**Vineyard mobility chair: product brief**

**Who and why**
- Growers who can't stand or walk for long still want to tend grapes on overhead trellises. They need a powered chair that drives between the vines and raises its rider to the fruit.
- Built to order, each for one named rider; about 10 a year.

**Use**
- Rider up to 100 kg, who may also stand on the footrest.
- Hands reach 1.8 m while seated; seat rises at least 270 mm.
- Boarding from the side, sliding over nothing higher than 700 mm.
- Leg support adjustable under power.
- At least 3.5 km/h; 3 km of row work per charge.
- Drives and turns on the spot on grass and soil, on slopes to 10°. The seat is raised only on near-level ground.
- A helper can stop the chair, and push it with a flat battery.

**Limits**
- Width 850 mm; length 1,400 mm with the leg support forward.
- Height 1,400 mm, seat raised and armrests down.
- Ground clearance 80 mm.
- Empty mass 180 kg, for the farm's trailer ramp.
- 24 V; at most 1,300 W rated for driving and lifting together.

**Surroundings and interfaces**
- Rain, mud, leaves, hosing down, bumps against trellis posts.
- Armrests: 760 N, downward and 15° outward, after ISO 7176-8.
- Common 24 V wheelchair charger, 8 A, three-pin XLR.
- The rider brings a seat cushion 380 mm wide.

**Cost**
- Materials, bought parts and outside work: €8,000 a chair.
- No single tool above €2,000.

**Making**
- A small mobility workshop with machining, welding and sheet work. Local suppliers offer castings, mouldings, laminates, forming, coating, upholstery, woodwork, electronics, extrusions and printed parts.

The designer's answer:

**1. What the loads are**

I take the chair with its rider as 2,500 N and soil drag as a tenth of that. A 10° slope then asks 2,500 × (0.174 + 0.10) × 0.16 m / 2 = 55 N m a side on 320 mm tyres. The hardest structural case is a rider who stands on the footplates with the leg rest up and out: 1,000 N, about 380 mm ahead of the knee.

**2. Six fixed wheels, steered by their two sides**

Castors sink and jam in soft soil, so all wheels are driven and none steers. Turning drags the end wheels sideways. With axles 343 mm apart, a 636 mm track and friction of 0.7, scrubbing takes 100 N m a side. Soil drag adds 20 and a slope 35, so about 155 N m. Four wheels on the same wheelbase would need about 205 N m, because no load rests on a middle axle.

**3. One gearmotor a side**

- A 550 W wheelchair motor, geared 32:1 and then 12:24 by chain, gives 60 N m rated and 160 N m peak at the axles.
- 4,300 / 64 = 67 rpm, or 4.0 km/h.
- The drive chain pulls 160 / 0.0487 m = 3.3 kN at peak. Two 16-tooth loops take the drive on to the middle and front axles.
- Six hub motors would save the chains, but cost six motors and gearboxes.
- Each axle has a double-row 4204 bearing beside the overhung sprockets and a 6204 at the wheel. An idler in each 16-tooth loop moves 49 mm in a slot and takes up 14 mm of chain, more than one pitch.
- Spring-applied brakes hold the chair. Two pull handles at the rear release them.

**4. A mast behind the rider**

A scissor under the seat would have to fold between the hull and the seat beams. At the lowest seat at most about 135 mm is left there, with the leg rest's actuator hanging in it, and the batteries fill the space below. Two posts behind the backrest leave the hull free and let the seat sink for boarding.

- Travel is 305 mm. The control stops 3 mm short at each end, so 299 mm is used.
- The posts are 40 × 40 × 3 mm S355 tube. The standing rider is 990 mm ahead, and the seat's own weight adds about 150 N m: 1,140 N m / 2 / 4,800 mm³ = 119 MPa in each post.
- A Tr16x4 screw runs inside each post. A lug holds its nut through a slot in the side wall, on the neutral line for this bending, so the slot costs almost no strength.
- Rollers 632 mm apart in height take the moment, about 900 N each.
- Seat, leg rest and rider are about 135 kg, or 1,320 N. The 150 W motor gives 4.3 N m × 2π × 0.33 / 4 mm = 2.2 kN, and 270 rpm × 4 mm = 18 mm/s.
- Two chains from that one motor keep the screws in step.

**5. A carriage that is not heat-treated after welding**

For ten chairs a year I don't want to pay for heat-treating the seat frame, nor have a quench move its roller holes. So its 6061 is sized for the soft metal beside the welds, about 103 MPa at yield. The two 50 × 50 × 4 mm beams carry 808 N m / 2 at the cheeks' ends, plus about 40 N m each from their own load. That makes 444 N m / 10,460 mm³ = 42 MPa.

**6. A seat to slide onto**

The armrests swing up and back. Under and outside them lie two side cushions, 60 mm thick, to slide across. Between these the pan stays bare for the rider's own cushion, with 434 mm of room. The arm frame has four heights, 20 mm apart.

**7. A leg rest to stand on**

- It swings from 15 to 70° and lengthens by 50 mm. Two links tilt the footplates as it lengthens.
- A self-locking 5 kN actuator pushes a lever of 75 to 90 mm. At 70° the lever is 83 mm: about 395 N m with the leg rest's own weight, or 4.8 kN.
- Rails and slides are stainless, since mud and boots would soon wear off a coating.

**8. A low, drained hull**

Two 12 V, 45 Ah lead batteries stand in a tray between the frame rails, behind the front axle. Lithium would save mass, but the mass limit doesn't need it and the cost aim speaks against it. Three km at 250 N takes 210 Wh at the wheels, or 380 Wh at 55% efficiency, out of 1,080 Wh.

The belly pan's rolled front, with a rubber wrap, is the bumper. One vacuum-formed ASA cover closes the top, but for two slots at the posts, where the carriage comes down. It needs a simple tool, where a moulding would break the tooling limit.

**9. Current, stops and leads**

- The drive current passes a 100 A fuse, an 80 A breaker and a contactor. A stop button on the armrest and one at the rear lie in series with the contactor's coil.
- The charging line bypasses the contactor, so a stopped or flat chair still charges.
- A tilt switch blocks lifting beyond 5°. A seat switch allows full speed only with the seat down. Past 5° with the seat up, the two together stop the drive, but the seat can still come down.
- One wrapped cable loop joins hull and seat. It enters the cover on a ridge, above standing water.

**10. How the pieces are made**

- Plates and guards: laser-cut, and bent where needed. Side plates, pan and footplates are 5052, which takes bends well.
- Frame, mast and arm frame: sawn steel tube and laser-cut plate, MIG-welded and powder coated.
- Carriage: sawn tube and cut plate in 6061, TIG-welded, then anodised.
- Wheels: two turned halves on each 3.50-6 tyre. Sixty a year don't repay a casting pattern and the machining that would follow.
- Housings, axles and pins: turned. Nut lugs and guide blocks: milled.
- Pads: plywood, milled foam and sewn covers.
- Bought: motors, actuators, screws with nuts, bearings, chains, tyres, batteries, controls and belt.

**11. Order of assembly and service**

1. Weld and coat the frame; fit lift screws, lift motor and gearmotors.
2. Build each side plate with its three axles, screw it on and close the chains.
3. Fit guards, electrics, pan, rear wall and wheels.
4. Lower the carriage over the posts and add rollers. Set the glides to the posts as welded.
5. Add seat, arms and leg rest, then batteries, and the cover last.

For service, the seat goes up by motor or hand crank. With the cable loop unplugged, six screws free the cover. It slides forward, its inner lead is unplugged from the actuator module, and the way to the batteries is open. The idlers are set from outside.

**12. Check against the brief**

- **Rider, 100 kg:** met by calculation for posts, beams and lift. Standing on the footplates is not yet met; once the leg rest is changed, it is to be tested. The swing actuator has only 4% in hand. At 15° the rider also puts 970 N along the leg, while the length actuator is rated 750 N; only fully out do the slot ends take over. Until then the actuator's pin may bend the right leg rail. The swing actuator must give way to a stronger one, with its lugs and lever worked out anew. The length actuator, its pins and the right rail must be sized to hold the 970 N at every length; both changes hold up release, and add some mass and cost.
- **Tipping forward:** 100 kg × 335 mm against 155 kg × 343 mm, if the empty chair balances over its middle axle. That is a factor of 1.6 on level ground, to be tested. Facing downhill it shrinks, because a standing rider's weight is high up. The steepest slope for standing has to be worked out from the centres of mass before release.
- **Reach, 1.8 m:** met; 837 mm of seat height plus 1.2 m of seated reach gives 2.0 m.
- **Lift, 270 mm:** met, 299 mm. The chair could tip if it crept onto a slope with the seat already up. So beyond 5° the tilt switch not only blocks raising, but also stops the drive until the seat is down; lowering stays free.
- **Boarding, 700 mm:** met, 598 mm over the side cushions.
- **Powered leg support:** met, in angle (15 to 70°) and length (50 mm).
- **Speed:** met, 4.0 km/h against 3.5.
- **Range, 3 km:** to be tested, because turns cost extra.
- **10° slope:** not shown. Driving takes 55 of 60 N m and turning about 155 of 160 N m, with soil drag and friction that I assume. Both must be measured on grass and soil. If they are higher, the drive needs a lower gear, for which the speed leaves about an eighth, or stronger motors, for which the power limit leaves only 25 W each.
- **Helper:** stopping met, with the rear stop button. Two handles release the brakes, but the wheels still turn the gearmotors, so the force to push the chair is to be tested. If it is too high, each drive needs a clutch.
- **Width:** met, 754 of 850 mm. **Length:** met, about 1,250 of 1,400 mm. **Height:** met, about 1,270 of 1,400 mm.
- **Clearance:** met, about 95 mm under the pan's screw heads, against 80.
- **Mass:** my budget is 135 kg, but the pieces add up to about 155 kg. Both are below 180 kg; to be weighed.
- **Power:** met, 2 × 550 + 150 = 1,250 W of 1,300 W, at 24 V.
- **Armrests, 760 N:** to be tested. At the lowest setting the tie is only 65 mm above the socket bolt. The load turns the arm frame about the tie with 734 N × 0.40 m = 294 N m. If the bolt took the whole push there, 4.5 kN, it would bend the bearer under the seat to 135 MPa, and the soft metal yields at 103. So the post's bolt holes are slots, 10 mm long fore and aft: the bolt only sets the height, and the push reaches the socket's lower edge, 110 mm below the tie. There it is 2.7 kN, and the bearer carries 80 MPa. The same push bends the S355 tie, 155 mm outside its screw, to about 260 MPa. The downward load adds to that, so the tie's full stress must be worked out too.
- **Weather and bumps:** to be tested. The arm sockets are open tubes, and water can reach the battery buffers in the drained hull. Water and leaves also get in at the cover's slots, so these need brush strips, and the sealing of motors, controller and breaker must be settled with their makers.
- **Charger and cushion:** met; the pod's XLR socket is on a 10 A line for the charger's 8 A, and the 380 mm cushion has 434 mm.
- **Cost and tools:** not costed. Lead batteries, turned rims, bought drives and the formed cover serve it. Quotes for parts, outside work and forming tools are still needed to show €8,000 and €2,000.

The changes to the leg rest are not in the model yet: it still has the old actuators with their lugs, lever, pins and right rail.

design.py (build123d, millimetres) builds the pieces and their assembly, and ends with product, the parts list, where each made piece names the folder of its shop programs. Its other words: bodies: what moves as one, the first standing still; joins: how the copies of a body hold; joints: a tree, each at 0 in the pose drawn; holds_by: the pair that keeps a setting, or hand, or load; stops: copies that meet at the end of a range; loops: pins that close a linkage; couples: gears, screws, belts and cables; rolls: how it runs on the floor; cables: drawn only; order: each copy with the way it comes from, and how far; show: about six seconds of the product at work; along: threaded on before the wire is fixed; bends: pressed aside as the other moves; seat: steadied by a rider; in_place: wound, tied or threaded where it sits; carries: the load of its use; yearly: how many are made in a year; spec: the ratings, loads, sizes and flows of such a product; drives: what moves each axis; tools: tool points with their payload; unit: two parts of one bought reducer or screw. Part 1 of 4:

FILE: design.py
"""Six-wheeled vineyard power chair with a mast lift. x: the rider's left, y: rearward, z: up; the origin lies on the floor under the middle axle."""

import math
from functools import cache

from build123d import *


# ---------------------------------------------------------------- sizes
SIDES = (1, -1)  # left, right
CLEAR = {3: 3.4, 4: 4.5, 5: 5.5, 6: 6.6, 8: 9, 10: 10.2}  # holes for screws; tapped holes stand at the thread's size
EDGE_BREAK = 0.3  # on the cut edges of plates that a hand meets

# Chains to ISO 606: pitch, roller, inner width, plate height, plate thickness, tooth width
CHAIN_08B = (12.7, 8.5, 7.8, 11.8, 3, 7.2)
CHAIN_06B = (9.525, 6.35, 5.7, 8.2, 2.4, 5.2)
AXLE_TEETH, DRIVE_TEETH, PINION_TEETH, TENSIONER_TEETH, LIFT_TEETH = 16, 24, 12, 13, 14
ROW_STEP, SPROCKET_SEAT, PINION_LENGTH, LIFT_SPROCKET_LENGTH = 20, 34, 30, 22

# Wheels, about the middle of the tyre
TYRE_X, TYRE_R, TYRE_LUGS = 318, 160, 12
AXLE_Z = TYRE_R
AXLE_STEP = 27 * CHAIN_08B[0]
AXLES_Y = (-AXLE_STEP, 0, AXLE_STEP)
RIM_R, BEAD_R, BEAD_GRIP, RIM_HALF, RIM_FACE = 88, 76, 1.6, 36, 42  # rim for a 3.50-6 tyre
HUB_BOSS, HUB_BOSS_R, HUB_BACK, HUB_FRONT, RIM_PILOT_R = -9, 23, 6, 26, 70
SPOKES, WINDOW_IN, WINDOW_OUT = 4, 25, 64
RIM_SCREW_R, RIM_SCREW_ANGLE, VALVE_ANGLE, VALVE_Z, VALVE_TOP = 57, 88, 48, 15, 38.5

# Axles and their housings, by x
AXLE_D, AXLE_INNER, AXLE_COLLAR, AXLE_OUTER = 20, 202, 306, 343
BEARING_6204, BEARING_4204 = (20, 47, 14, 28.6), (20, 47, 18, 28.6)  # bore, outside, width, inner ring
BEARING_6001, BEARING_3200 = (12, 28, 8, 17), (10, 30, 14, 17)
HOUSING_INNER, HOUSING_PILOT, HOUSING_FLANGE, HOUSING_SCREW_R, HOUSING_LIP = 248, 58, 12, 38, 9
OUTER_ROW_X = 241
INNER_ROW_X = OUTER_ROW_X - ROW_STEP
SPROCKET_END = INNER_ROW_X - ROW_STEP
KEY, WHEEL_KEY_LENGTH, AXLE_KEY_LENGTH, PINION_KEY_LENGTH = 6, 32, 36, 28  # DIN 6885
WHEEL_KEY_X = TYRE_X + (HUB_BOSS + HUB_FRONT) / 2 - 0.5
END_WASHER, KEY_PLAY, RING_PRESS = 4, 0.04, 0.02
TENSIONER_Y, TENSIONER_Z, TENSIONER_LIFT = AXLE_STEP / 2, 166.8, 49  # at the top of its slot it takes in 14 mm of chain, more than a half link

# Hull
PLATE_X, PLATE_T, PLATE_BEND = 254, 6, 9
PLATE_FRONT, PLATE_REAR, PLATE_NOSE_LOW, PLATE_NOSE_HIGH = -437, 442, 130, 303
LIP_Z, LIP_X, LIP_FRONT, LIP_REAR = 334, 316, -392, 352
FLOOR_Z, PAN_T, NOSE_R, NOSE_LIP, PAN_HALF = 100, 2, 58, 35, 253.5
WRAP_HALF, WRAP_T = 140, 2
PAN_SCREWS_Y, PAN_DRAIN = (-265, -40, 190, 410), 10
PLUG_D = 32
GUARD_X, GUARD_T, GUARD_SCREWS_Y = 193.5, 1.5, (-210, -75, 378)

# Frame
TUBE_W, TUBE_H, TUBE_WALL, RAIL_WALL, TUBE_R, VENT = 30, 40, 3, 2, 4, 4
RAIL_X, RAIL_FRONT, RAIL_REAR, FRAME_REAR = 185, -295, 530, 433
BUMPER_D, BUMPER_Y = 25, 513  # behind the hood
RAIL_TOP = FLOOR_Z + TUBE_H
DECK_Z = RAIL_TOP + TUBE_H
CROSS_Y, MAST_TUBE_Y = (-262, 85, FRAME_REAR - TUBE_W / 2), 255
END_PLATE_T, END_SCREW_STEP = 6, 42
FRAME_PLATE, RIB_T = 5, 4
MOTOR_PLATE_X, GEAR_Y, GEAR_Z, GEAR_BOLTS, MOTOR_OFFSET = 188, 215, 261, (72, 84), 43
BATTERY, BATTERY_Y, BATTERY_Z, TERMINAL, TERMINAL_H, STRAP_X = (165, 197, 164), -141, 105, (55, 72), 6, 125
TRAY_T, TRAY_HALF, TRAY_FRONT, TRAY_REAR, TRAY_LIP = 2, 100, -20, 246, 30
TRAY_Z = DECK_Z + TRAY_T
TRAY_WINDOW = (145, 168)  # under each battery, which stands on its rim
UPRIGHT_X, REAR_BAR_D, REAR_BAR_Z, REAR_BAR_HALF = 135, 28, 388, 236
REAR_BAR_Y = FRAME_REAR - REAR_BAR_D / 2
WALL_T, WALL_TOP, WALL_WINDOW = 2, 412, (0, 222, 130, 36)
WALL_FACE = FRAME_REAR + WALL_T
WALL_SCREWS = [(s * x, z) for s in SIDES for x, z in ((200, AXLE_Z), (165, REAR_BAR_Z))]
HOOD_Z, HOOD_SIZE, HOOD_DEPTH, HOOD_FLANGE, HOOD_WALL = 297, (204, 194), 64, 14, 2.2
HOOD_SCREWS = [(s * (HOOD_SIZE[0] / 2 + 8), k * 60) for s in SIDES for k in SIDES]

# Freewheel: a pull handle in the rear wall releases each drive brake
BRAKE_PIVOT, BRAKE_LEVER, BRAKE_SWING, BRAKE_PIN_D = 223, 57, 12, 6
FREEWHEEL_X, FREEWHEEL_Z, FREEWHEEL_PULL = MOTOR_PLATE_X - MOTOR_OFFSET, GEAR_Z + BRAKE_LEVER, 12
SLEEVE_D, SLEEVE_IN, SLEEVE_OUT, PLUNGER_D = 12, 16, 14, 6

# Electrics: middle of each unit and the step of its two screws
CONTROLLER_AT, CONTACTOR_AT = (-30, 317, 116), (54, 323, 76)
BREAKER_AT, STOP_AT = (165, 270, 56), (-165, 270)
MODULE_AT, TILT_AT, SEAT_SWITCH_AT, BOX_AT = (0, 25, 144), (-60, 140, 52), (-66, 222, 50), (25, 195, 130)
BOX, BOX_WALL, BOX_LID, LID_SCREWS, ENTRY_Z, ENTRY_D = (116, 90, 40), 2.5, 4, (104, 78), 28, 4
BOARD_SIZE, BOARD_HOLES, BOARD_T, BOARD_BOSS = (90, 66), (80, 56), 1.6, 8
BOARD_PLUGS = {"stop": (-20, 26), "coil": (7, 26), "seat": (-28, -26), "tilt": (-15, -26), "module": (4, -26), "supply": (24, -26)}
RIDER_STOP_Y, RIDER_STOP_SCREWS, RIDER_STOP_BOX, GLAND_Z = 60, 40, (64, 36, 38), 8

# Mast and lift
POST_X, POST_Y, POST, POST_TOP = 82, 312, 40, 1215
FOOT_T, FOOT_HALF, FOOT_FRONT, FOOT_REAR = 8, 126, 254, 426
FOOT_TOP = DECK_Z + FOOT_T
LIFT_GUARD_Z, LIFT_GUARD_SCREWS = 123, [(y, DECK_Z + FOOT_T / 2) for y in (330, 385)]
LIFT_TRAVEL, LEAD, SCREW_D, SCREW_TOP = 305, 4, 16, 660  # Tr16x4 to ISO 2904
NUT_Z, NUT, LUG_WIDTH, LUG_HEIGHT, LUG_FLANGE, LUG_SCREWS, LUG_BOLTS = 625, 32, 12, 40, 5, 22, 60
CUP_SCREW_R, CUP_FLANGE, LIFT_SPROCKET_TOP, LIFT_MOTOR_SCREW_R = 32, 6, 156, 26  # the upper chain's pins, 13.5 long to ISO 606, pass under the bearing cup
LIFT_SHAFT_D, THRUST_COLLAR, LIFT_SEAL, DRAIN = BEARING_3200[0], 9, (SCREW_D, 24, 7), 14
SLOT_LOW, LIP = NUT_Z - LIFT_TRAVEL - LUG_HEIGHT / 2, (1, 15)
LIFT_CENTRES = 10 * CHAIN_06B[0]
LIFT_ANGLE = math.degrees(math.acos(POST_X / LIFT_CENTRES))
LIFT_MOTOR_Y = POST_Y + LIFT_CENTRES * math.sin(math.radians(LIFT_ANGLE))
LIFT_SPROCKET_LOW = LIFT_SPROCKET_TOP - LIFT_SPROCKET_LENGTH
LIFT_KEY, LIFT_KEY_LENGTH = 3, 18
CARRIAGE_FRONT, CARRIAGE_LOW, CARRIAGE_WIDTH, WEB_T, CHEEK_T = 250, 538, 50, 10, 5
ROLLER_D, ROLLER_WIDTH = 30, 15  # track roller NATR10
ROLLER_FRONT, ROLLER_REAR = POST_Y - (POST + ROLLER_D) / 2, POST_Y + (POST + ROLLER_D) / 2
ROLLERS = [(ROLLER_FRONT, 558), (ROLLER_REAR, 1190)]
SLEEVES = [(ROLLER_REAR, 860), (ROLLER_FRONT, 1190)]
PADS_Z, PAD_STEM = (690, 1150), 10
GLIDE_PLAY, GLIDE_HEAD, GLIDE_STUD, PAD_PLAY, SLEEVE_PLAY = 0.2, 4, 14, 2, 1.5  # the glides are set to the posts as welded; pads and sleeves stand clear

# Seat
BAR_W, BAR_H, BAR_WALL, SEAT_Z, SEAT_PAN_T = 30, 20, 2, 840, 3
BEAM_H, BEAM_WALL = 50, 4  # the seat beams are sized for the softened metal beside their welds
BAR_Z = SEAT_Z - SEAT_PAN_T - BAR_H / 2
BEAM_TOP = BAR_Z - BAR_H / 2
SEAT_FRONT, WING_REAR, SEAT_HALF = -250, 120, 372
ARM_X, ARM_POST_Y, ARM_POST, SOCKET_H = 237, 212.5, 25, 68
BEARER_W = 50  # the arm posts pry it rearward beside its welds to the seat beams
BEARER_Y, ACTUATOR_BAR_Y, PAN_REAR = ARM_POST_Y - (BAR_W + BEARER_W) / 2, -30, 240
BEARER_HALF, LOOP_CLAMP_Y, CLAMP_EYE = ARM_X + 25, 85, (17, 0, 7.5)
SOCKET_BOLT_Z, ARM_HOLE_STEP, ARM_HOLES = 862, 20, 4  # the armrests stand at the highest of four heights
CLOTH, PAD_BOARD, SEAM_DROP, TURN_UNDER = 1, 12, 1, 10
PADS = {  # length, width, height, corner radius, edge radius, inserts
    "cushion": (370, 160, 60, 12, 11, [(a * 130, b * 35) for a in SIDES for b in SIDES]),
    "back": (406, 360, 50, 20, 13, [(a * 130 - 42, b * 131) for a in SIDES for b in SIDES]),
    "long arm": (355, 72, 46, 26, 20, [(a * 100, 0) for a in SIDES]),
    "short arm": (260, 72, 46, 26, 20, [(a * 70, 0) for a in SIDES]),
    "calf": (185, 126, 36, 58, 13, [(0, b * 30) for b in SIDES]),
}
LAYERS = ("board", "foam", "cover", "band")
CUSHION_X, CUSHION_Y = 297, -65
BACK_Y, BACK_Z, BACK_RECLINE, BRACKET = 218.5, 1062, 4, (35, 60, 4)
ARM_BAR, ARM_Z, ARM_PIVOT_Y, ARM_TAIL, ARM_PAD_REAR, ARM_SWING = (20, 30), 1046, 247, 20, 178, 100
ARM_TIE_Z, TIE_BUSH_D, FORK_T = 987, 14, 4
PIN_D, PIN_BORE, PIN_GRIP = 10, 10.1, ARM_POST + 2 * FORK_T
POD_X, POD_Y, POD_Z, POD_SCREW_STEP = -218, -187, 994, 30
STICK_Z, HANGER_Y, ROD_D, ROD_FLAT, POD_PLATE_T = 56, -58, 12, 1, 3
STEM_Z = POD_Z - POD_PLATE_T - ROD_D / 2
PAN_BOLT_X, BELT_TURNS, BELT_PLATE, JUNCTION_AT = 180, (-4, 30), 3, (0, 221, 90)

# Leg rest: u runs from the knee along the leg, n square to it toward the calves
KNEE_Y, KNEE_Z, LEG_ANGLE, LEG_RANGE, LEG_STROKE = -298, 848, 55, (15, 70), 50
LEG_X, LEG_T, LEG_BAR = 164, 6, 24
LEG_HEAD = (16, 21)  # above and below the knee pin, which overhangs the rail and bends it sideways; behind the knee bracket
KNEE_PLATE_X, KNEE_PLATE_T, KNEE_D, KNEE_HEAD = 171.5, 10, 16, 2  # the right pin also carries the length actuator, outboard of its bush
BUSH_FLANGE, FOOT_BUSH, SIDE_PLAY, OVERTRAVEL = 1, 8, 0.5, 2
KNEE_BAR_Y, KNEE_BAR_Z, KNEE_BAR_D, KNEE_BAR_EDGE = -222, BEAM_TOP - 20, 25, 18
LEG_TUBE_AT, LEG_TUBE_D = (42, -10), 35  # thick enough for a rider who stands on the footplates
CALF_U, CALF_N, CALF_X, CALF_TILT = 172, -42, 68, 6
GUIDE_U, GUIDE_SIZE, GUIDE_SCREWS_U = 156, (128, 38, 10.5), (125, 200)
SLIDE_X, SLIDE_T, SLIDE_W, SLIDE_TOP = LEG_X + LEG_T + GUIDE_SIZE[2], 10, 24, 62  # sized at the slots for a rider who stands on the footplates
ANKLE_U, ANKLE_D, FOOT_HUB_D, FOOT_HUB_X, FOOT_SLOPE = 307, 16, 25, (13, 174), 24
FOOT_LEVER = 95
FOOTPLATE_X, FOOTPLATE_LENGTH, FOOTPLATE_T, KNUCKLE_X, FOOT_SCREWS_X, KNUCKLE_ANGLE = (3, 140), 150, 6, (22, 122), (45, 99), 300
KNUCKLE_PLAY = 0.5  # room for the powder coat; the screws pull the knuckle onto the hub
LINK_U, LINK_CRANK, LINK_X, LINK_PIVOT_D, LINK_PIVOT_HEAD = 160, (205, 48), 160, 10, 3.1
ACTUATOR_X, ACTUATOR_U, EYE_D, EYE_WIDTH, LEG_BOLT_HOLE = 213, 250, 12, 15, 8.4
SWING_LEVER, SWING_EYE_Y, SWING_EYE_Z, SWING_MOTOR, CLEVIS_GAP = (63, -64), 30, 756, -38, PIN_GRIP - 2 * LEG_T
SWING_X = 8  # left of the middle, so that the actuator's motor clears the right seat beam

# Cover: a net of heights, one row for each y and one column for each x from the middle outward; the last six columns lie on the skirt
COVER_WALL = 2.3
SKIRT, APRON = LIP_Z + COVER_WALL, (226,) * 7
COVER_X = (0, 45, 90, 128, 150, 172, 198, 220, 234, 246, 258, 270, 281, 289, 297, 305, 313, 321, 329)
COVER_NET = {
    -480: (*APRON, 228, 244, 296, 314, 314, 314),
    -442: (*APRON, 228, 246, 308, 326, 326, 326),
    -400: (*APRON, 229, 250, 322, 342, 342, 341),
    -370: (*APRON, 230, 254, 328, 344, 341, 339),
    -340: (*APRON, 233, 260, 332, 346, 344, 340),
    -314: (*APRON, 243, 276, 338, 352, 350, 343),
    -295: (244, 244, 245, 247, 250, 256, 266, 286, 320, 352, 362, 358, 346),
    -277: (318, 318, 320, 324, 332, 346, 364, 376, 378, 376, 372, 364, 348),
    -260: (352, 352, 354, 360, 372, 390, 402, 404, 400, 394, 386, 372, 350),
    -238: (350, 350, 352, 357, 370, 392, 404, 405, 401, 394, 385, 372, 350),
    -205: (334, 334, 335, 340, 354, 388, 402, 401, 395, 386, 377, 367, 349),
    -150: (328, 328, 328, 330, 346, 386, 401, 400, 392, 380, 372, 364, 348),
    -70: (328, 328, 328, 330, 346, 386, 401, 400, 392, 380, 372, 364, 348),
    20: (332, 332, 332, 334, 350, 388, 401, 399, 389, 377, 372, 365, 349),
    100: (337, 337, 337, 340, 360, 393, 401, 398, 386, 376, 372, 366, 350),
    155: (339, 338, 338, 341, 370, 398, 402, 398, 385, 378, 375, 368, 351),
    200: (350, 346, 342, 358, 390, 405, 405, 399, 387, 381, 378, 370, 352),
    245: (390, 382, 378, 398, 412, 414, 411, 406, 398, 386, 381, 372, 352),
    300: (414, 410, 406, 418, 424, 424, 423, 421, 416, 396, 384, 373, 352),
    350: (418, 416, 416, 422, 426, 426, 426, 425, 422, 400, 385, 373, 352),
    420: (415, 414, 415, 420, 423, 423, 424, 424, 420, 400, 385, 373, 352),
    490: (406, 406, 408, 412, 414, 414, 415, 415, 412, 396, 383, 372, 352),
}
COVER_EDGE = [(222, -378, 12), (252, -428), (268, -428), (280, -340), (312, -255), (312, 345), (250, 402)]  # the left half of the trim line
MAST_SLOT_X, MAST_SLOT_WIDTH, MAST_SLOT_FRONT = 84, 90, 222
COVER_SCREW_X, COVER_SCREWS_Y = 304, (-215, 60, 325)
GROMMET_AT, GROMMET_D, GROMMET_HALF, SEAL_SQUEEZE = (203, 90, 397), 24, 7.5, 1  # on the ridge, high above any water in the dish
LOOP_NECK_D, LOOP_NECK, LOOP_ELBOW = 20, 22, (14, 38)
CRANK_PLUG_Z = 415  # over the lift motor

# Standard fasteners: head diameter, head height and key by thread; nuts: across flats and height; washers: thickness
BUTTON_HEAD = {4: (7.6, 2.2, 2.5), 5: (9.5, 2.75, 3), 6: (10.5, 3.3, 4), 8: (14, 4.4, 5), 10: (17.5, 5.5, 6)}
CAP_HEAD = {3: (5.5, 3, 2.5), 4: (7, 4, 3), 5: (8.5, 5, 4), 6: (10, 6, 5), 8: (13, 8, 6)}
LOCK_NUT = {5: (8, 4.7, 6.2), 6: (10, 5.2, 7), 8: (13, 6.8, 9.2), 10: (16, 8.4, 11.4)}
WASHER_T, RIVET_NUT_D, CLINCH_D = 1.6, 9, 6.4
CLIP_T, CLIP_GROOVE = 1, 8  # DIN 6799

X, Y, Z = Vector(1, 0, 0), Vector(0, 1, 0), Vector(0, 0, 1)
UNITS = {  # length, width, height, step of the screws, the side with the sockets, and their diameters
    "Controller": (100, 104, 45, CONTROLLER_AT[2], -X, (13,) * 5),
    "Contactor": (60, 50, 55, CONTACTOR_AT[2], -X, (13,) * 3),
    "Actuator module": (128, 80, 35, MODULE_AT[2], Y, (*(13,) * 5, 22)),
    "Tilt switch": (36, 30, 20, TILT_AT[2], -Y, (10,)),
    "Seat switch": (34, 40, 68, SEAT_SWITCH_AT[2], -Y, (13,)),
    "Junction box": (76, 34, 56, JUNCTION_AT[2], -Y, (22, 12, 12, 12)),
}
UNIT_EAR = 4
UP = (Align.CENTER, Align.CENTER, Align.MIN)
DOWN = (Align.CENTER, Align.CENTER, Align.MAX)
CUT = Mode.SUBTRACT


# ---------------------------------------------------------------- shared features
def place(origin, z=Z, x=None):
    return Location(Plane(origin, x_dir=x, z_dir=z))


def polar(r, angle):
    return r * math.cos(math.radians(angle)), r * math.sin(math.radians(angle))


def half_section(*points):
    """Half the section of a turned piece, from (radius, z) corners, or (radius, z, the corner's own radius)."""
    with BuildSketch(Plane.XZ) as section:
        add(rounded_outline(0, *points))
    return section.sketch


def sleeve_section(bore, outside, length, lead=0.4):
    r, big = bore / 2, outside / 2
    return half_section((r, 0), (big - lead, 0), (big, lead), (big, length - lead), (big - lead, length), (r, length))


def box_section(w, h, wall, r=0):
    with BuildSketch() as section:
        for inset, mode in ((0, Mode.ADD), (wall, CUT)):
            if r > inset:
                RectangleRounded(w - 2 * inset, h - 2 * inset, r - inset, mode=mode)
            else:
                Rectangle(w - 2 * inset, h - 2 * inset, mode=mode)
    return section.sketch


def tube_section(d, wall):
    with BuildSketch() as section:
        Circle(d / 2)
        Circle(d / 2 - wall, mode=CUT)
    return section.sketch


def rounded_outline(r, *corners):
    """A plate's outline; a corner is (x, y), or (x, y, its own radius)."""
    with BuildSketch() as outline:
        Polygon(*[c[:2] for c in corners], align=None)
        for c in corners:
            if radius := c[2] if len(c) > 2 else r:
                fillet(outline.vertices().sort_by_distance((*c[:2], 0))[0], radius)
    return outline.sketch


def holes(d, *centres):
    """Round holes in the open sketch."""
    with Locations(*centres):
        Circle(d / 2, mode=CUT)


def drill(d, depth, way, *mouths):
    """Holes into the open part, whose mouths look along way."""
    with Locations(*[place(m, way) for m in mouths]):
        Cylinder(d / 2, depth, align=DOWN, mode=CUT)


def stud(d, length, way, *feet):
    """Round bosses on the open part."""
    with Locations(*[place(f, way) for f in feet]):
        Cylinder(d / 2, length, align=UP)


def block(x, y, z, mode=Mode.ADD):
    """A block on the open part, between two values on each axis."""
    with Locations(tuple(sum(span) / 2 for span in (x, y, z))):
        Box(*(abs(b - a) for a, b in (x, y, z)), mode=mode)


def keyseat(shaft, key, length, z):
    """The seat of a DIN 6885 key in a shaft along z, on its +y side."""
    with BuildSketch(Plane((0, shaft / 2 - key_depth(key), z), x_dir=Z, z_dir=Y)) as seat:
        SlotOverall(length, key)
    return seat.sketch


def key_depth(key):
    return {3: 1.8, 6: 3.5}[key]


def keyway_top(shaft, key):
    return shaft / 2 + key - key_depth(key) + 0.3


def keyed_bore(shaft, key):
    with BuildSketch() as bore:
        Circle(shaft / 2 + 0.015)
        Rectangle(key + KEY_PLAY, keyway_top(shaft, key), align=(Align.CENTER, Align.MIN))
    return bore.sketch


def bent_strip(t, r, *corners):
    """The section of a sheet bent through these corners of its middle line, with inside radius r."""
    with BuildSketch() as section:
        with BuildLine():
            FilletPolyline(*corners, radius=r + t / 2)
        trace(line_width=t)
    return section.sketch


def flange(t, start, end, reach):
    """A flange on the open sheet, along an edge that has the sheet on its left; it reaches so far along z."""
    edge = Vector(end) - Vector(start)
    along = edge.normalized()
    extrude(Plane((*start, t / 2), x_dir=along.cross(Z), z_dir=-along) * bent_strip(t, t, (-1, 0), (1.5 * t, 0), (1.5 * t, reach)), edge.length, dir=along)


# ---------------------------------------------------------------- frame, welded
@cache
def make_rail():
    with BuildPart() as part:
        extrude(box_section(TUBE_W, TUBE_H, RAIL_WALL, TUBE_R), RAIL_REAR - RAIL_FRONT)
        drill(RIVET_NUT_D, RAIL_WALL, -Y, *[(0, -TUBE_H / 2, RAIL_REAR - y) for y in PAN_SCREWS_Y])
        drill(RIVET_NUT_D, RAIL_WALL, Y, *[(0, TUBE_H / 2, RAIL_REAR - y) for y in GUARD_SCREWS_Y])
    return part.part


@cache
def make_cross_tube(wall=RAIL_WALL):
    with BuildPart() as part:
        extrude(box_section(TUBE_W, TUBE_H, wall, TUBE_R), PLATE_X - END_PLATE_T, both=True)
        drill(VENT, wall, -Y, (0, -TUBE_H / 2, 0))
    return part.part


@cache
def make_rear_cross_tube():
    with BuildPart() as part:
        add(make_cross_tube(TUBE_WALL))
        drill(RIVET_NUT_D, TUBE_WALL, X, *[(TUBE_W / 2, 0, x) for x, z in WALL_SCREWS if z == AXLE_Z])
    return part.part


@cache
def make_mast_tube():
    with BuildPart() as part:
        extrude(box_section(TUBE_W, TUBE_H, TUBE_WALL, TUBE_R), MOTOR_PLATE_X, both=True)
        drill(VENT, TUBE_WALL, -Y, (0, -TUBE_H / 2, 0))
    return part.part


@cache
def make_end_plate():
    with BuildPart() as part:
        with BuildSketch():
            RectangleRounded(TUBE_W + 10, 2 * END_SCREW_STEP + 24, 5)
            holes(6, (0, END_SCREW_STEP), (0, -END_SCREW_STEP))
        extrude(amount=END_PLATE_T / 2, both=True)
    return part.part


@cache
def make_nose_rib():
    r = NOSE_R - 0.5
    with BuildPart() as part:
        with BuildSketch():
            with BuildLine():
                Polyline((0, r), (NOSE_LIP + 8, r), (55, -22), (88, -22), (88, -53), (55, -53), (NOSE_LIP, -r), (0, -r))
                ThreePointArc((0, -r), (-r, 0), (0, r))
            make_face()
        extrude(amount=RIB_T / 2, both=True)
    return part.part


@cache
def make_motor_plate():
    low = RAIL_TOP - GEAR_Z
    with BuildPart() as part:
        with BuildSketch():
            add(rounded_outline(8, (-95, low, 0), (75, low, 0), (58, 58), (-58, 58)))
            SlotOverall(46, 38, mode=CUT)
            with GridLocations(*GEAR_BOLTS, 2, 2):
                SlotOverall(17, CLEAR[8], mode=CUT)  # for the chain's tension
        extrude(amount=FRAME_PLATE / 2, both=True)
    return part.part


@cache
def make_battery_tray():
    half, low = BATTERY[1] / 2 + 1.5 * TRAY_T, -TRAY_T / 2
    with BuildPart() as part:
        extrude(bent_strip(TRAY_T, TRAY_T, (-half, TRAY_LIP), (-half, low), (half, low), (half, TRAY_LIP)), RAIL_X - TUBE_W / 2, both=True)
        with BuildSketch(Plane.ZX):
            with GridLocations(BATTERY[0], 0, 2, 1):
                RectangleRounded(*TRAY_WINDOW, 20)
        extrude(amount=-TRAY_T, mode=CUT)
    return part.part


@cache
def make_electrics_tray():
    with BuildPart() as part:
        with BuildSketch():
            with Locations((0, (TRAY_FRONT + TRAY_REAR) / 2)):
                RectangleRounded(2 * TRAY_HALF, TRAY_REAR - TRAY_FRONT, 6)
            holes(CLINCH_D, *[(x + s * step / 2, y) for x, y, step in (MODULE_AT, TILT_AT, SEAT_SWITCH_AT, BOX_AT) for s in SIDES])
            with Locations(MODULE_AT[:2], BOX_AT[:2]):
                RectangleRounded(96, 60, 10, mode=CUT)
        extrude(amount=TRAY_T)
    return part.part


@cache
def make_mast_foot():
    with BuildPart() as part:
        with BuildSketch():
            with Locations((0, (FOOT_FRONT + FOOT_REAR) / 2)):
                RectangleRounded(2 * FOOT_HALF, FOOT_REAR - FOOT_FRONT, 8)
            holes(LIFT_SEAL[1], *[(s * POST_X, POST_Y) for s in SIDES])
            holes(6, *[(s * POST_X + k * CUP_SCREW_R, POST_Y) for s in SIDES for k in SIDES])
            with Locations((0, LIFT_MOTOR_Y)):
                Circle(32.3 / 2, mode=CUT)  # the lift motor's pilot
                with PolarLocations(LIFT_MOTOR_SCREW_R, 4, 45):
                    Circle(CLEAR[5] / 2, mode=CUT)
        extrude(amount=FOOT_T)
        for s in SIDES:
            drill(4, 13, X * s, *[(s * FOOT_HALF, y, z - DECK_Z) for y, z in LIFT_GUARD_SCREWS])
    return part.part


@cache
def make_post():
    with BuildPart() as part:
        extrude(box_section(POST, POST, TUBE_WALL, TUBE_R), POST_TOP - FOOT_TOP)
        with BuildSketch(Plane((-POST / 2, 0, NUT_Z - FOOT_TOP - LIFT_TRAVEL / 2), x_dir=Z, z_dir=X)):
            SlotOverall(LIFT_TRAVEL + LUG_HEIGHT, LUG_WIDTH + 2)  # its ends stop the lift
        extrude(amount=TUBE_WALL, mode=CUT)
        drill(DRAIN, TUBE_WALL, -X, (-POST / 2, 0, 0))  # a drain, which the weld leaves open
    return part.part


@cache
def make_post_gusset():
    with BuildPart() as part:
        extrude(rounded_outline(0, (8, 0), (80, 0), (80, 10), (10, 110), (0, 110), (0, 8)), FRAME_PLATE / 2, both=True)
    return part.part


@cache
def make_rear_upright():
    low = DECK_Z - REAR_BAR_Z
    with BuildPart() as part:
        with BuildSketch():
            add(rounded_outline(0, (-11, low), (10, low), (10, 0), (-24, 0), (-24, -60)))
            holes(REAR_BAR_D, (0, 0))
        extrude(amount=FRAME_PLATE / 2, both=True)
    return part.part


@cache
def make_rear_bar():
    with BuildPart() as part:
        extrude(tube_section(REAR_BAR_D, RAIL_WALL), REAR_BAR_HALF, both=True)
        drill(RIVET_NUT_D, RAIL_WALL + 2, X, *[(REAR_BAR_D / 2, 0, x) for x, z in WALL_SCREWS if z == REAR_BAR_Z])
    return part.part


@cache
def make_cross_pipe(d, wall, half):
    """A round tube that is welded shut at both ends, with its vent."""
    with BuildPart() as part:
        extrude(tube_section(d, wall), half, both=True)
        drill(3, wall + 1, -Y, (0, -d / 2, half - 40))
    return part.part


def make_rear_bumper():
    return make_cross_pipe(BUMPER_D, RAIL_WALL, RAIL_X - TUBE_W / 2)


# ---------------------------------------------------------------- hull and covers
@cache
def make_left_side_plate():
    bend_z, bend_x = LIP_Z - PLATE_T - PLATE_BEND, PLATE_T + PLATE_BEND
    reach, step = LIP_X - PLATE_X, bend_z - 8
    with BuildPart() as part:
        with BuildSketch(Plane.YZ):
            add(rounded_outline(6, (PLATE_FRONT, PLATE_NOSE_LOW), (LIP_FRONT, PLATE_NOSE_LOW), (-AXLE_STEP, FLOOR_Z, 30), (PLATE_REAR, FLOOR_Z), (PLATE_REAR, 225, 30),
                                (LIP_REAR, step), (LIP_REAR, bend_z, 0), (LIP_FRONT, bend_z, 0), (LIP_FRONT, step), (PLATE_FRONT, PLATE_NOSE_HIGH)))
            with Locations(*[(y, AXLE_Z) for y in AXLES_Y]):
                Circle(HOUSING_PILOT / 2 + 0.1, mode=CUT)
                with PolarLocations(HOUSING_SCREW_R, 4, 45):
                    Circle(CLEAR[8] / 2, mode=CUT)
            holes(CLEAR[6], *[(y, AXLE_Z + k * END_SCREW_STEP) for y in CROSS_Y for k in SIDES])
            with Locations(*[(k * TENSIONER_Y, TENSIONER_Z + TENSIONER_LIFT / 2) for k in SIDES]):
                SlotCenterToCenter(TENSIONER_LIFT, CLEAR[8], rotation=90, mode=CUT)
            holes(PLUG_D, (GEAR_Y, GEAR_Z))
        extrude(amount=PLATE_T)
        with BuildSketch(Plane.XZ.offset(-LIP_REAR)):
            with Locations((bend_x, bend_z)):
                Circle(bend_x)
                Circle(PLATE_BEND, mode=CUT)
                Rectangle(bend_x, bend_x, align=(Align.MAX, Align.MIN), mode=Mode.INTERSECT)
        extrude(amount=LIP_REAR - LIP_FRONT)
        with BuildSketch(Plane.XY.offset(LIP_Z - PLATE_T)):
            add(rounded_outline(0, (bend_x, LIP_FRONT), (reach, LIP_FRONT, 38), (reach, LIP_REAR, 10), (bend_x, LIP_REAR)))
            holes(5, *[(COVER_SCREW_X - PLATE_X, y) for y in COVER_SCREWS_Y])
        extrude(amount=PLATE_T)
    return part.part


@cache
def make_right_side_plate():
    with BuildPart() as part:
        add(make_left_side_plate())
        mirror(about=Plane.YZ, mode=Mode.REPLACE)
    return part.part


@cache
def make_belly_pan():
    """Its rolled nose is the bumper. The origin lies on the nose's axis, and x runs rearward."""
    with BuildPart() as part:
        with BuildSketch():
            Circle(NOSE_R + PAN_T)
            Circle(NOSE_R, mode=CUT)
            Rectangle(2 * NOSE_R, 3 * NOSE_R, align=(Align.MIN, Align.CENTER), mode=CUT)
            with Locations((0, NOSE_R)):
                Rectangle(NOSE_LIP, PAN_T, align=Align.MIN)
            with Locations((0, -NOSE_R - PAN_T)):
                Rectangle(AXLE_STEP + FRAME_REAR, PAN_T, align=Align.MIN)
        extrude(amount=PAN_HALF, both=True)
        drill(CLEAR[6], PAN_T, Y, *[(AXLE_STEP + y, -NOSE_R, s * RAIL_X) for y in PAN_SCREWS_Y for s in SIDES])
        drill(PAN_DRAIN, PAN_T, Y, *[(AXLE_STEP + k * TENSIONER_Y, -NOSE_R, x) for k in SIDES for x in (-INNER_ROW_X, 0, INNER_ROW_X)])  # drains
    return part.part


@cache
def make_bumper_wrap():
    with BuildPart() as part:
        with BuildSketch():
            Circle(NOSE_R + PAN_T + WRAP_T)
            Circle(NOSE_R + PAN_T, mode=CUT)
            Rectangle(2 * NOSE_R, 3 * NOSE_R, align=(Align.MIN, Align.CENTER), mode=CUT)
            for y in (NOSE_R + PAN_T, -NOSE_R - PAN_T - WRAP_T):
                with Locations((0, y)):
                    Rectangle(NOSE_LIP - 10, WRAP_T, align=Align.MIN)
        extrude(amount=WRAP_HALF, both=True)
    return part.part


@cache
def make_rear_wall():
    half = [(PLATE_X - END_PLATE_T - 1, FLOOR_Z), (PLATE_X - END_PLATE_T - 1, 255), (200, WALL_TOP)]
    with BuildPart() as part:
        with BuildSketch():
            add(rounded_outline(8, *half, *[(-x, z) for x, z in half[::-1]]))
            holes(CLEAR[6], *WALL_SCREWS)
            holes(CLEAR[5], *[(BREAKER_AT[0], BREAKER_AT[1] + k * BREAKER_AT[2] / 2) for k in SIDES])
            holes(CLINCH_D, *[(x, HOOD_Z + z) for x, z in HOOD_SCREWS], *[(x, z + k * step / 2) for x, z, step in (CONTROLLER_AT, CONTACTOR_AT) for k in SIDES])
            holes(22.3, STOP_AT)  # IEC 60947-5-1 panel hole
            holes(16, BREAKER_AT[:2])
            holes(SLEEVE_D + 0.3, *[(s * FREEWHEEL_X, FREEWHEEL_Z) for s in SIDES])
            with Locations(*[(s * RAIL_X, FLOOR_Z) for s in SIDES]):
                RectangleRounded(TUBE_W + 2, 2 * TUBE_H + 2, 3, mode=CUT)
            with Locations(WALL_WINDOW[:2]):
                SlotOverall(*WALL_WINDOW[2:], mode=CUT)
        extrude(amount=WALL_T / 2, both=True)
    return part.part


def hood_form(inset):
    """The hood's body, or the room so far inside it."""
    with BuildPart() as form:
        with BuildSketch(Plane.XY.offset(-1)):
            RectangleRounded(HOOD_SIZE[0] - 2 * inset, HOOD_SIZE[1] - 2 * inset, 26 - inset)
        extrude(amount=HOOD_DEPTH + 1 - inset, taper=4)
        fillet(form.faces().sort_by(Axis.Z)[-1].edges(), 18 - inset)
    return form.part


@cache
def make_hood():
    with BuildPart() as part:
        with BuildSketch():
            Rectangle(HOOD_SIZE[0] + 2 * HOOD_FLANGE, HOOD_SIZE[1] + 2 * HOOD_FLANGE)
            holes(CLEAR[5], *HOOD_SCREWS)
        extrude(amount=HOOD_WALL)
        add(hood_form(0))
        add(hood_form(HOOD_WALL), mode=CUT)
        split(bisect_by=Plane.XY)
    return part.part


@cache
def cover_face(depth):
    """The smooth face that follows the net, so far under the cover's outside."""
    def spline(points, steps=3):
        """Places and directions along the cubic B-spline of these points."""
        for k in range((len(points) - 3) * steps + 1):
            i = min(k // steps, len(points) - 4)
            t, (a, b, c, d) = k / steps - i, points[i:i + 4]
            yield ((a * (1 - t) ** 3 + b * (3 * t ** 3 - 6 * t * t + 4) + c * (1 + 3 * t * (1 + t - t * t)) + d * t ** 3) / 6,
                   (a * -(1 - t) ** 2 + b * (3 * t * t - 4 * t) + c * (1 + 2 * t - 3 * t * t) + d * t * t) / 2)

    halves = [[Vector(x, y, z) for x, z in zip(COVER_X, (*row, *[SKIRT] * 6))] for y, row in COVER_NET.items()]
    rows = [[Vector(-p.X, p.Y, p.Z) for p in half[:0:-1]] + half for half in halves]
    ribs = []
    for column in zip(*map(spline, rows)):
        places, across = zip(*column)
        points = [p - u.cross(v).normalized() * depth for (p, v), (u, _) in zip(spline(places), spline(across))]
        ribs.append(Wire([Edge.make_spline(points, parameters=list(range(len(points))))]))
    return Shell.make_loft(ribs).face()


def cover_outline():
    with BuildSketch() as outline:
        add(rounded_outline(8, *COVER_EDGE, *[(-x, *rest) for x, *rest in COVER_EDGE[::-1]]))
        with Locations(*[(s * MAST_SLOT_X, MAST_SLOT_FRONT) for s in SIDES]):
            RectangleRounded(MAST_SLOT_WIDTH, 300, 20, align=(Align.CENTER, Align.MIN), mode=CUT)
        holes(GROMMET_D, GROMMET_AT[:2], (0, LIFT_MOTOR_Y))
    return outline.sketch


@cache
def make_cover():
    with BuildPart() as part:
        extrude(cover_outline(), 500, dir=Z)
        add(Solid.extrude(cover_face(0), -Z * 500), mode=Mode.INTERSECT)
        add(Solid.extrude(cover_face(COVER_WALL), -Z * 500), mode=CUT)
        drill(CLEAR[6], 10, Z, *[(s * COVER_SCREW_X, y, SKIRT + 5) for s in SIDES for y in COVER_SCREWS_Y])
    return part.part


def plug_seal(mode):
    """The rubber round the loop plug's neck, which its nut squeezes onto the cover: what lies above the cover's inside, or what lies below."""
    with BuildPart() as seal:
        revolve(sleeve_section(LOOP_NECK_D, GROMMET_D + 8, 2 * GROMMET_HALF, 1), Axis.Z)
        with Locations(Z * GROMMET_HALF - GROMMET_AT):
            add(make_cover(), mode=CUT)
            add(Solid.extrude(cover_face(COVER_WALL), -Z * 500), mode=mode)
    return seal.part


@cache
def make_grommet():
    return plug_seal(CUT)


@cache
def make_sealing_washer():
    return plug_seal(Mode.INTERSECT)


@cache
def make_loop_plug():
    """A bulkhead socket with the loop's elbow plug on it, which points to -y."""
    height, reach = LOOP_ELBOW
    with BuildPart() as part:
        revolve(half_section((0, -LOOP_NECK), (LOOP_NECK_D / 2, -LOOP_NECK), (LOOP_NECK_D / 2, 0), (15, 0), (15, 3), (11, 3), (11, height + 11, 6), (0, height + 11)), Axis.Z)
        stud(17, reach, -Y, (0, 0, height))
    return part.part


@cache
def make_crank_plug():
    r, groove = GROMMET_D / 2, COVER_WALL / 2 - 0.1
    with BuildPart() as part:
        revolve(half_section((0, -4), (r, -4), (r + 2, -groove), (r, -groove), (r, groove), (r + 3.5, groove), (r + 2, 3.5), (0, 3.5)), Axis.Z)
    return part.part


@cache
def make_battery_strap():
    """Webbing round a battery and the tray, with its buckle on top."""
    half, top, tray = BATTERY[1] / 2, BATTERY[2], BATTERY[1] / 2 + 2 * TRAY_T
    inside = rounded_outline(0, (-tray, -TRAY_T), (tray, -TRAY_T), (tray, TRAY_LIP), (half, top), (-half, top), (-tray, TRAY_LIP))
    with BuildPart() as part:
        with BuildSketch():
            add(inside)
            offset(amount=1.5)
            add(inside, mode=CUT)
        extrude(amount=12.5, both=True)
        block((-20, 20), (top, top + 10), (-15, 15))
    return part.part


@cache
def make_battery_buffer():
    with BuildPart() as part:
        Box(150, 20, RAIL_X - TUBE_W / 2 - BATTERY[0], align=UP)
    return part.part


@cache
def make_left_chain_guard():
    """In y and z. It stands on the rail, and its roof reaches the side plate; the nose, the motor plate and the rear wall close the rest."""
    low, clear, front, rear = RAIL_TOP + 2 * GUARD_T, DECK_Z + 3, RAIL_FRONT - 5, FRAME_REAR - 2
    roof = [Vector(rear, 219), Vector(GEAR_Y + 58, GEAR_Z + 64), Vector(GEAR_Y - 58, GEAR_Z + 64), Vector(front, 225)]
    notches = [*[(y, TUBE_W + 6, clear) for y in CROSS_Y], *[(y, 20, AXLE_Z + 10) for y in AXLES_Y[1:]], (GEAR_Y, 104, GEAR_Z + 52)]
    with BuildPart() as part:
        with BuildSketch():
            Polygon((front, low), (rear, low), *roof, align=None)
            for y, width, top in notches:
                with Locations((y, top)):
                    RectangleRounded(width, 200, 4, align=(Align.CENTER, Align.MAX), mode=CUT)
        extrude(amount=GUARD_T)
        for a, b in zip(roof, roof[1:]):
            relief = (b - a).normalized() * 4
            flange(GUARD_T, tuple(a + relief)[:2], tuple(b - relief)[:2], PLATE_X - GUARD_X - 2.5)
        flange(GUARD_T, (front, roof[-1].Y - 4), (front, low + 3), -23)
        for start, end in ((GUARD_SCREWS_Y[0] - 18, GUARD_SCREWS_Y[1] + 18), (GUARD_SCREWS_Y[2] - 18, GUARD_SCREWS_Y[2] + 18)):
            flange(GUARD_T, (start, low), (end, low), -21)
        drill(CLEAR[6], GUARD_T, -Y, *[(y, RAIL_TOP, RAIL_X - GUARD_X) for y in GUARD_SCREWS_Y])
    return part.part


@cache
def make_right_chain_guard():
    with BuildPart() as part:
        add(make_left_chain_guard())
        mirror(about=Plane.XY, mode=Mode.REPLACE)
    return part.part


LIFT_GUARD_Y = (MAST_TUBE_Y + CROSS_Y[2]) / 2


@cache
def make_lift_guard():
    """A tray under the lift's chains, between the two tubes that carry the mast."""
    half, low, top, reach = FOOT_HALF + GUARD_T / 2, LIFT_GUARD_Z - GUARD_T / 2, FOOT_TOP + 4, (CROSS_Y[2] - MAST_TUBE_Y - TUBE_W) / 2
    with BuildPart() as part:
        extrude(bent_strip(GUARD_T, GUARD_T, (-half, top), (-half, low), (half, low), (half, top)), reach - 2, both=True)
        block((6 - FOOT_HALF, FOOT_HALF - 6), (LIFT_GUARD_Z - GUARD_T, LIFT_GUARD_Z), (-reach - 8, reach + 8))
        for s in SIDES:
            drill(CLEAR[4], GUARD_T, X * s, *[(s * (FOOT_HALF + GUARD_T), z, LIFT_GUARD_Y - y) for y, z in LIFT_GUARD_SCREWS])
    return part.part


# ---------------------------------------------------------------- wheels and their drive
def wheel_window():
    with BuildSketch() as window:
        with BuildLine():
            ThreePointArc(polar(WINDOW_IN, -22), polar(46, -2), polar(WINDOW_OUT, 20))
            ThreePointArc(polar(WINDOW_OUT, 20), polar(WINDOW_OUT, 50), polar(WINDOW_OUT, 82))
            ThreePointArc(polar(WINDOW_OUT, 82), polar(46, 58), polar(WINDOW_IN, 36))
            ThreePointArc(polar(WINDOW_IN, 36), polar(WINDOW_IN, 0), polar(WINDOW_IN, -22))
        make_face()
        fillet(window.vertices(), 5.5)
    return window.sketch


def valve_notch():
    with BuildSketch(Plane.XY.offset(HUB_BACK)) as notch:
        with Locations(polar(BEAD_R - 8, VALVE_ANGLE)):
            SlotCenterToCenter(30, 10, rotation=VALVE_ANGLE)
    return notch.sketch


HUB_BORE = AXLE_D + 0.03
WHEEL_DISH = [(HUB_BORE / 2, HUB_FRONT), (22, HUB_FRONT, 60), (70, HUB_FRONT + 3, 9), (76, RIM_FACE, 6)]
RIM_FLANGE = [(RIM_R, RIM_FACE, 4), (RIM_R, RIM_HALF), (BEAD_R, RIM_HALF, 1)]


def wheel_section():
    step = HUB_BACK + 3.2
    return half_section(*WHEEL_DISH, *RIM_FLANGE, (BEAD_R, step), (RIM_PILOT_R, step), (RIM_PILOT_R, HUB_BACK + 0.6), (RIM_PILOT_R - 0.6, HUB_BACK),
                        (HUB_BOSS_R, HUB_BACK, 1), (HUB_BOSS_R, HUB_BOSS + 1), (HUB_BOSS_R - 1, HUB_BOSS), (HUB_BORE / 2 + 0.5, HUB_BOSS), (HUB_BORE / 2, HUB_BOSS + 0.5))


@cache
def make_wheel():
    with BuildPart() as part:
        revolve(wheel_section(), Axis.Z)
        with BuildSketch(Plane.XY.offset(HUB_BOSS)):
            with PolarLocations(0, SPOKES):
                add(wheel_window())
            add(keyed_bore(AXLE_D, KEY))
        extrude(amount=RIM_FACE - HUB_BOSS, mode=CUT)
        extrude(valve_notch(), VALVE_Z + 5 - HUB_BACK, mode=CUT)
        drill(6, 18, -Z, *[(*polar(RIM_SCREW_R, RIM_SCREW_ANGLE + k * 360 / SPOKES), HUB_BACK) for k in range(SPOKES)])
    return part.part


@cache
def make_inner_rim():
    web, pilot = HUB_BACK - 8, RIM_PILOT_R + 0.05
    with BuildPart() as part:
        revolve(half_section((46, HUB_BACK), (pilot, HUB_BACK), (pilot, HUB_BACK + 3), (BEAD_R, HUB_BACK + 3), *[(r, -z, *blend) for r, z, *blend in RIM_FLANGE[::-1]],
                             (71.5, -RIM_FACE, 5), (71.5, web, 2), (46, web)), Axis.Z)
        drill(CLEAR[6], 8, Z, *[(*polar(RIM_SCREW_R, RIM_SCREW_ANGLE + k * 360 / SPOKES), HUB_BACK) for k in range(SPOKES)])
    return part.part

@cache
def make_tyre(hand):
    """A lug tyre with its inner tube and bent valve. The lugs of a left and a right one point the same way on the chair."""
    def crowned(inner, *points):
        with BuildSketch(Plane.XZ) as section:
            with BuildLine():
                Spline(*points, *[(r, -z) for r, z in points[-2::-1]])
                Polyline(points[0], (inner, points[0][1]), (inner, -points[0][1]), (points[0][0], -points[0][1]))
            make_face()
        return section.sketch

    with BuildPart() as lug:
        revolve(crowned(110, (116, 40), (130, 47), (147, 45), (156, 30), (TYRE_R, 0)), Axis.Z)
        with BuildSketch(Plane.YZ.offset(100)):
            Polygon(*[(hand * t, z) for t, z in ((20, -7), (29, -3), (8, 24), (-8, 38), (-12, 52), (-30, 52), (-22, 31), (-3, 17))], align=None)
        extrude(amount=70, dir=X, mode=Mode.INTERSECT)
    with BuildPart() as part:
        revolve(crowned(BEAD_R + 1.2, (RIM_R + 1, RIM_HALF), (100, 41.5), (116, 44), (133, 38), (143, 22), (146, 0)), Axis.Z)
        revolve(half_section((BEAD_R - BEAD_GRIP, 3 - RIM_HALF), (BEAD_R + 1.2, -RIM_HALF), (BEAD_R + 1.2, RIM_HALF), (BEAD_R - BEAD_GRIP, RIM_HALF - 3)), Axis.Z)
        with PolarLocations(0, TYRE_LUGS):
            add(lug.part)
        with PolarLocations(0, TYRE_LUGS, 180 / TYRE_LUGS):
            add(lug.part.mirror(Plane.XY))
        revolve(crowned(BEAD_R + 3, (RIM_R, 29), (101, 35), (116, 38), (129, 33), (137, 19), (140, 0)), Axis.Z, mode=CUT)
        stem = (*polar(53, VALVE_ANGLE), VALVE_Z)
        stud(7, BEAD_R - 52, (*polar(1, VALVE_ANGLE), 0), stem)
        stud(9, VALVE_TOP - VALVE_Z + 4.5, Z, (*stem[:2], VALVE_Z - 4.5))
    return part.part


@cache
def make_axle():
    r, collar, hub, end = AXLE_D / 2, AXLE_COLLAR - AXLE_INNER, TYRE_X + HUB_BOSS - AXLE_INNER, AXLE_OUTER - AXLE_INNER
    with BuildPart() as part:
        revolve(half_section((0, 0), (r - 0.8, 0), (r, 0.8), (r, collar), (14, collar), (14, hub), (r, hub), (r, end - 0.8), (r - 0.8, end), (0, end)), Axis.Z)
        extrude(keyseat(AXLE_D, KEY, AXLE_KEY_LENGTH, INNER_ROW_X - AXLE_INNER + 1), KEY, mode=CUT)
        extrude(keyseat(AXLE_D, KEY, WHEEL_KEY_LENGTH, WHEEL_KEY_X - AXLE_INNER), KEY, mode=CUT)
        drill(8, 26, -Z, (0, 0, 0))
        drill(8, 26, Z, (0, 0, end))
    return part.part


HOUSING_LENGTH = AXLE_COLLAR - HOUSING_INNER
HOUSING_SEAT = PLATE_X + PLATE_T - HOUSING_INNER


@cache
def make_bearing_housing():
    """Its lip reaches over the wheel's boss; the gap between them is packed with grease and keeps mud off the outer bearing."""
    (_, outside, width, _), inner_width = BEARING_6204, BEARING_4204[2]
    seat, r, top, end = (outside - RING_PRESS) / 2, HOUSING_PILOT / 2, HOUSING_SEAT + HOUSING_FLANGE, HOUSING_LENGTH + HOUSING_LIP
    with BuildPart() as part:
        revolve(half_section((seat + 0.5, 0), (r - 0.8, 0), (r, 0.8), (r, HOUSING_SEAT), (48, HOUSING_SEAT), (48, top - 1), (47, top), (r + 3, top), (r, top + 3), (r, end - 0.8), (r - 0.8, end),
                             (HUB_BOSS_R + 1.5, end), (HUB_BOSS_R + 1, end - 0.5), (HUB_BOSS_R + 1, HOUSING_LENGTH), (seat, HOUSING_LENGTH - 0.5), (seat, HOUSING_LENGTH - width),
                             (20.5, HOUSING_LENGTH - width), (20.5, inner_width), (seat, inner_width), (seat, 0.5)), Axis.Z)
        drill(8, HOUSING_FLANGE, Z, *[(*polar(HOUSING_SCREW_R, 45 + 90 * k), top) for k in range(4)])
    return part.part


@cache
def make_bearing_spacer():
    with BuildPart() as part:
        revolve(sleeve_section(AXLE_D + 0.5, 28, HOUSING_LENGTH - BEARING_6204[2] - BEARING_4204[2]), Axis.Z)
    return part.part


@cache
def make_axle_ring():
    with BuildPart() as part:
        revolve(sleeve_section(AXLE_D + 0.5, 28, HOUSING_INNER - OUTER_ROW_X), Axis.Z)
    return part.part


def sprocket_hub_section(bore=HUB_BORE):
    mouth, r, length = HUB_BORE / 2 + 0.5, SPROCKET_SEAT / 2, 2 * ROW_STEP
    lead = mouth - bore / 2
    return half_section((mouth, 0), (r - 0.5, 0), (r, 0.5), (r, ROW_STEP), (r + 3, ROW_STEP), (r + 3, length - CHAIN_08B[5]), (r, length - CHAIN_08B[5]), (r, length - 0.5), (r - 0.5, length),
                        (mouth, length), (bore / 2, length - lead), (bore / 2, lead))


@cache
def make_sprocket_hub():
    """The plate wheels are welded to it on both sides of its collar: torque passes from chain to chain through the hub, and its key drives one wheel only."""
    with BuildPart() as part:
        revolve(sprocket_hub_section(), Axis.Z)
        extrude(keyed_bore(AXLE_D, KEY), 2 * ROW_STEP, mode=CUT)
    return part.part


@cache
def make_end_washer():
    with BuildPart() as part:
        revolve(sleeve_section(CLEAR[8], 29, END_WASHER, 0.6), Axis.Z)
    return part.part


SHORT_POST = PLATE_X - OUTER_ROW_X + (CHAIN_08B[5] - BEARING_6001[2]) / 2
LONG_POST = SHORT_POST + ROW_STEP


def tensioner_post_section(shoulder):
    r, groove = BEARING_6001[0] / 2, shoulder + BEARING_6001[2] + 0.2
    return half_section((0, 0), (11.5, 0), (12, 0.5), (12, shoulder - 1), (8, shoulder - 1), (8, shoulder), (r, shoulder), (r, groove), (CLIP_GROOVE / 2, groove), (CLIP_GROOVE / 2, groove + 1.1),
                        (r, groove + 1.1), (r, groove + 3.4), (r - 0.6, groove + 4), (0, groove + 4))


@cache
def make_tensioner_post(shoulder):
    """One screw from outside clamps it in the side plate's slot."""
    with BuildPart() as part:
        revolve(tensioner_post_section(shoulder), Axis.Z)
        drill(8, 13, -Z, (0, 0, 0))
    return part.part


def pitch_radius(chain, teeth):
    return chain[0] / 2 / math.sin(math.pi / teeth)


def tooth_ring(chain, teeth):
    """A sprocket's outline, with a gap on +y."""
    r, seat, flank = pitch_radius(chain, teeth), chain[1] / 2 + 0.05, 27
    with BuildSketch() as gap:
        with BuildLine():
            out, side = polar(seat, 90 + flank)
            far = (out + polar(chain[0] / 2, flank)[0], side + polar(chain[0] / 2, flank)[1])
            ThreePointArc((out, side), (-seat, 0), (out, -side))
            Polyline((out, side), far, (far[0], -far[1]), (out, -side))
        make_face()
    with BuildSketch() as ring:
        Circle(r + chain[0] / 4)
        with PolarLocations(r, teeth, 90):
            add(gap.sketch, mode=CUT)
    return ring.sketch


@cache
def make_plate_wheel(teeth):
    with BuildPart() as part:
        with BuildSketch():
            add(tooth_ring(CHAIN_08B, teeth))
            holes(SPROCKET_SEAT + 0.05, (0, 0))
        extrude(amount=-CHAIN_08B[5])
    return part.part


@cache
def make_pinion():
    with BuildPart() as part:
        extrude(tooth_ring(CHAIN_08B, PINION_TEETH), -CHAIN_08B[5])
        Cylinder(SPROCKET_SEAT / 2, PINION_LENGTH, align=DOWN)
        extrude(keyed_bore(AXLE_D, KEY), -PINION_LENGTH, mode=CUT)
    return part.part


@cache
def make_tensioner():
    """An idler sprocket with its bearing's outer ring, under the chain's upper run."""
    _, outside, width, ring = BEARING_6001
    with BuildPart() as part:
        with BuildSketch(Plane.XY.offset(width / 2)):
            add(tooth_ring(CHAIN_08B, TENSIONER_TEETH), rotation=180 / TENSIONER_TEETH)
        extrude(amount=CHAIN_08B[5] / 2, both=True)
        Cylinder(outside / 2, width, align=UP)
        drill(ring + 0.1, width, -Z, (0, 0, 0))
    return part.part


@cache
def make_lift_sprocket(*turns):
    """One row of teeth at the top, and with a second angle another at the bottom."""
    with BuildPart() as part:
        Cylinder(15, LIFT_SPROCKET_LENGTH, align=DOWN)
        for turn, z in zip(turns, (-CHAIN_06B[5], -LIFT_SPROCKET_LENGTH)):
            with BuildSketch(Plane.XY.offset(z)):
                add(tooth_ring(CHAIN_06B, LIFT_TEETH), rotation=turn)
            extrude(amount=CHAIN_06B[5])
        extrude(keyed_bore(LIFT_SHAFT_D, LIFT_KEY), -LIFT_SPROCKET_LENGTH, mode=CUT)
    return part.part


@cache
def make_chain(chain, teeth, other_teeth, other):
    """A closed roller chain round a sprocket at the origin and another one."""
    pitch, roller, inside, height, plate, _ = chain
    other = Vector(other)
    line = math.degrees(math.atan2(other.Y, other.X))
    open_by = math.degrees(math.acos((pitch_radius(chain, teeth) - pitch_radius(chain, other_teeth)) / other.length))
    wraps = []
    for centre, count, start, end in ((Vector(), teeth, line + open_by, line + 360 - open_by), (other, other_teeth, line - open_by, line + open_by)):
        step = 360 / count
        seats = range(round((start - 90) / step), round((end - 90) / step) + 1)
        wraps.append([centre + polar(pitch_radius(chain, count), 90 + k * step) for k in seats])
    pins = []
    for wrap, following in zip(wraps, wraps[::-1]):
        run = following[0] - wrap[-1]
        links = round(run.length / pitch)
        pins += wrap + [wrap[-1] + run * (k / links) for k in range(1, links)]
    outward = [(after - before).normalized().cross(Z) for before, after in zip(pins[-1:] + pins, pins[1:] + pins[:1])]
    with BuildPart() as part:
        with BuildSketch(Plane.XY.offset(inside / 2), Plane.XY.offset(-inside / 2 - plate)):
            for way, mode in ((1, Mode.ADD), (-1, CUT)):
                waists = [(a + b) / 2 + (b - a).normalized().cross(Z) * way * 0.34 * height for a, b in zip(pins, pins[1:] + pins[:1])]
                with BuildLine() as edge:
                    for k, pin in enumerate(pins):
                        ThreePointArc(waists[k - 1], pin + outward[k] * way * height / 2, waists[k])
                make_face(edge.edges(), mode=mode)
        extrude(amount=plate, dir=Z)
        with Locations(*pins):
            Cylinder(roller / 2 - 0.15, inside)
    return part.part


@cache
def make_key(key, length):
    with BuildPart() as part:
        with BuildSketch():
            SlotOverall(length, key)
        extrude(amount=key)
    return part.part


@cache
def make_inner_ring(bearing):
    bore, _, width, ring = bearing
    with BuildPart() as part:
        revolve(sleeve_section(bore, ring, width, 0.1), Axis.Z)
    return part.part


@cache
def make_outer_ring(bearing):
    _, outside, width, ring = bearing
    with BuildPart() as part:
        revolve(sleeve_section(ring + 0.1, outside, width, 0.3), Axis.Z)
    return part.part


@cache
def make_gearmotor():
    """The gearbox's face lies on z = 0, and the motor with its brake points to -x."""
    with BuildPart() as part:
        with BuildSketch():
            RectangleRounded(96, 108, 12)
        extrude(amount=-30)
        Cylinder(47, 68, align=DOWN)
        block((-60, -20), (-42, 42), (-MOTOR_OFFSET - 42, -1))
        stud(82, 140, -X, (-60, 0, -MOTOR_OFFSET))
        stud(72, 36, -X, (-200, 0, -MOTOR_OFFSET))  # brake
        stud(BRAKE_PIN_D, 2 * MOTOR_OFFSET - 2, -Z, (-BRAKE_PIVOT, 0, -1))  # pivots of its release lever
        stud(16, 14, -Z, (-185, 0, -MOTOR_OFFSET - 36))  # socket
        drill(28.1, 40, Z, (0, 0, 0))
        drill(8, 16, Z, *[(a * GEAR_BOLTS[0] / 2, b * GEAR_BOLTS[1] / 2, 0) for a in SIDES for b in SIDES])
    return part.part


GEAR_SHAFT_END = INNER_ROW_X - 1 - MOTOR_PLATE_X
PINION_END = INNER_ROW_X - PINION_LENGTH
PINION_KEY_X = PINION_END + PINION_KEY_LENGTH / 2 + 0.5
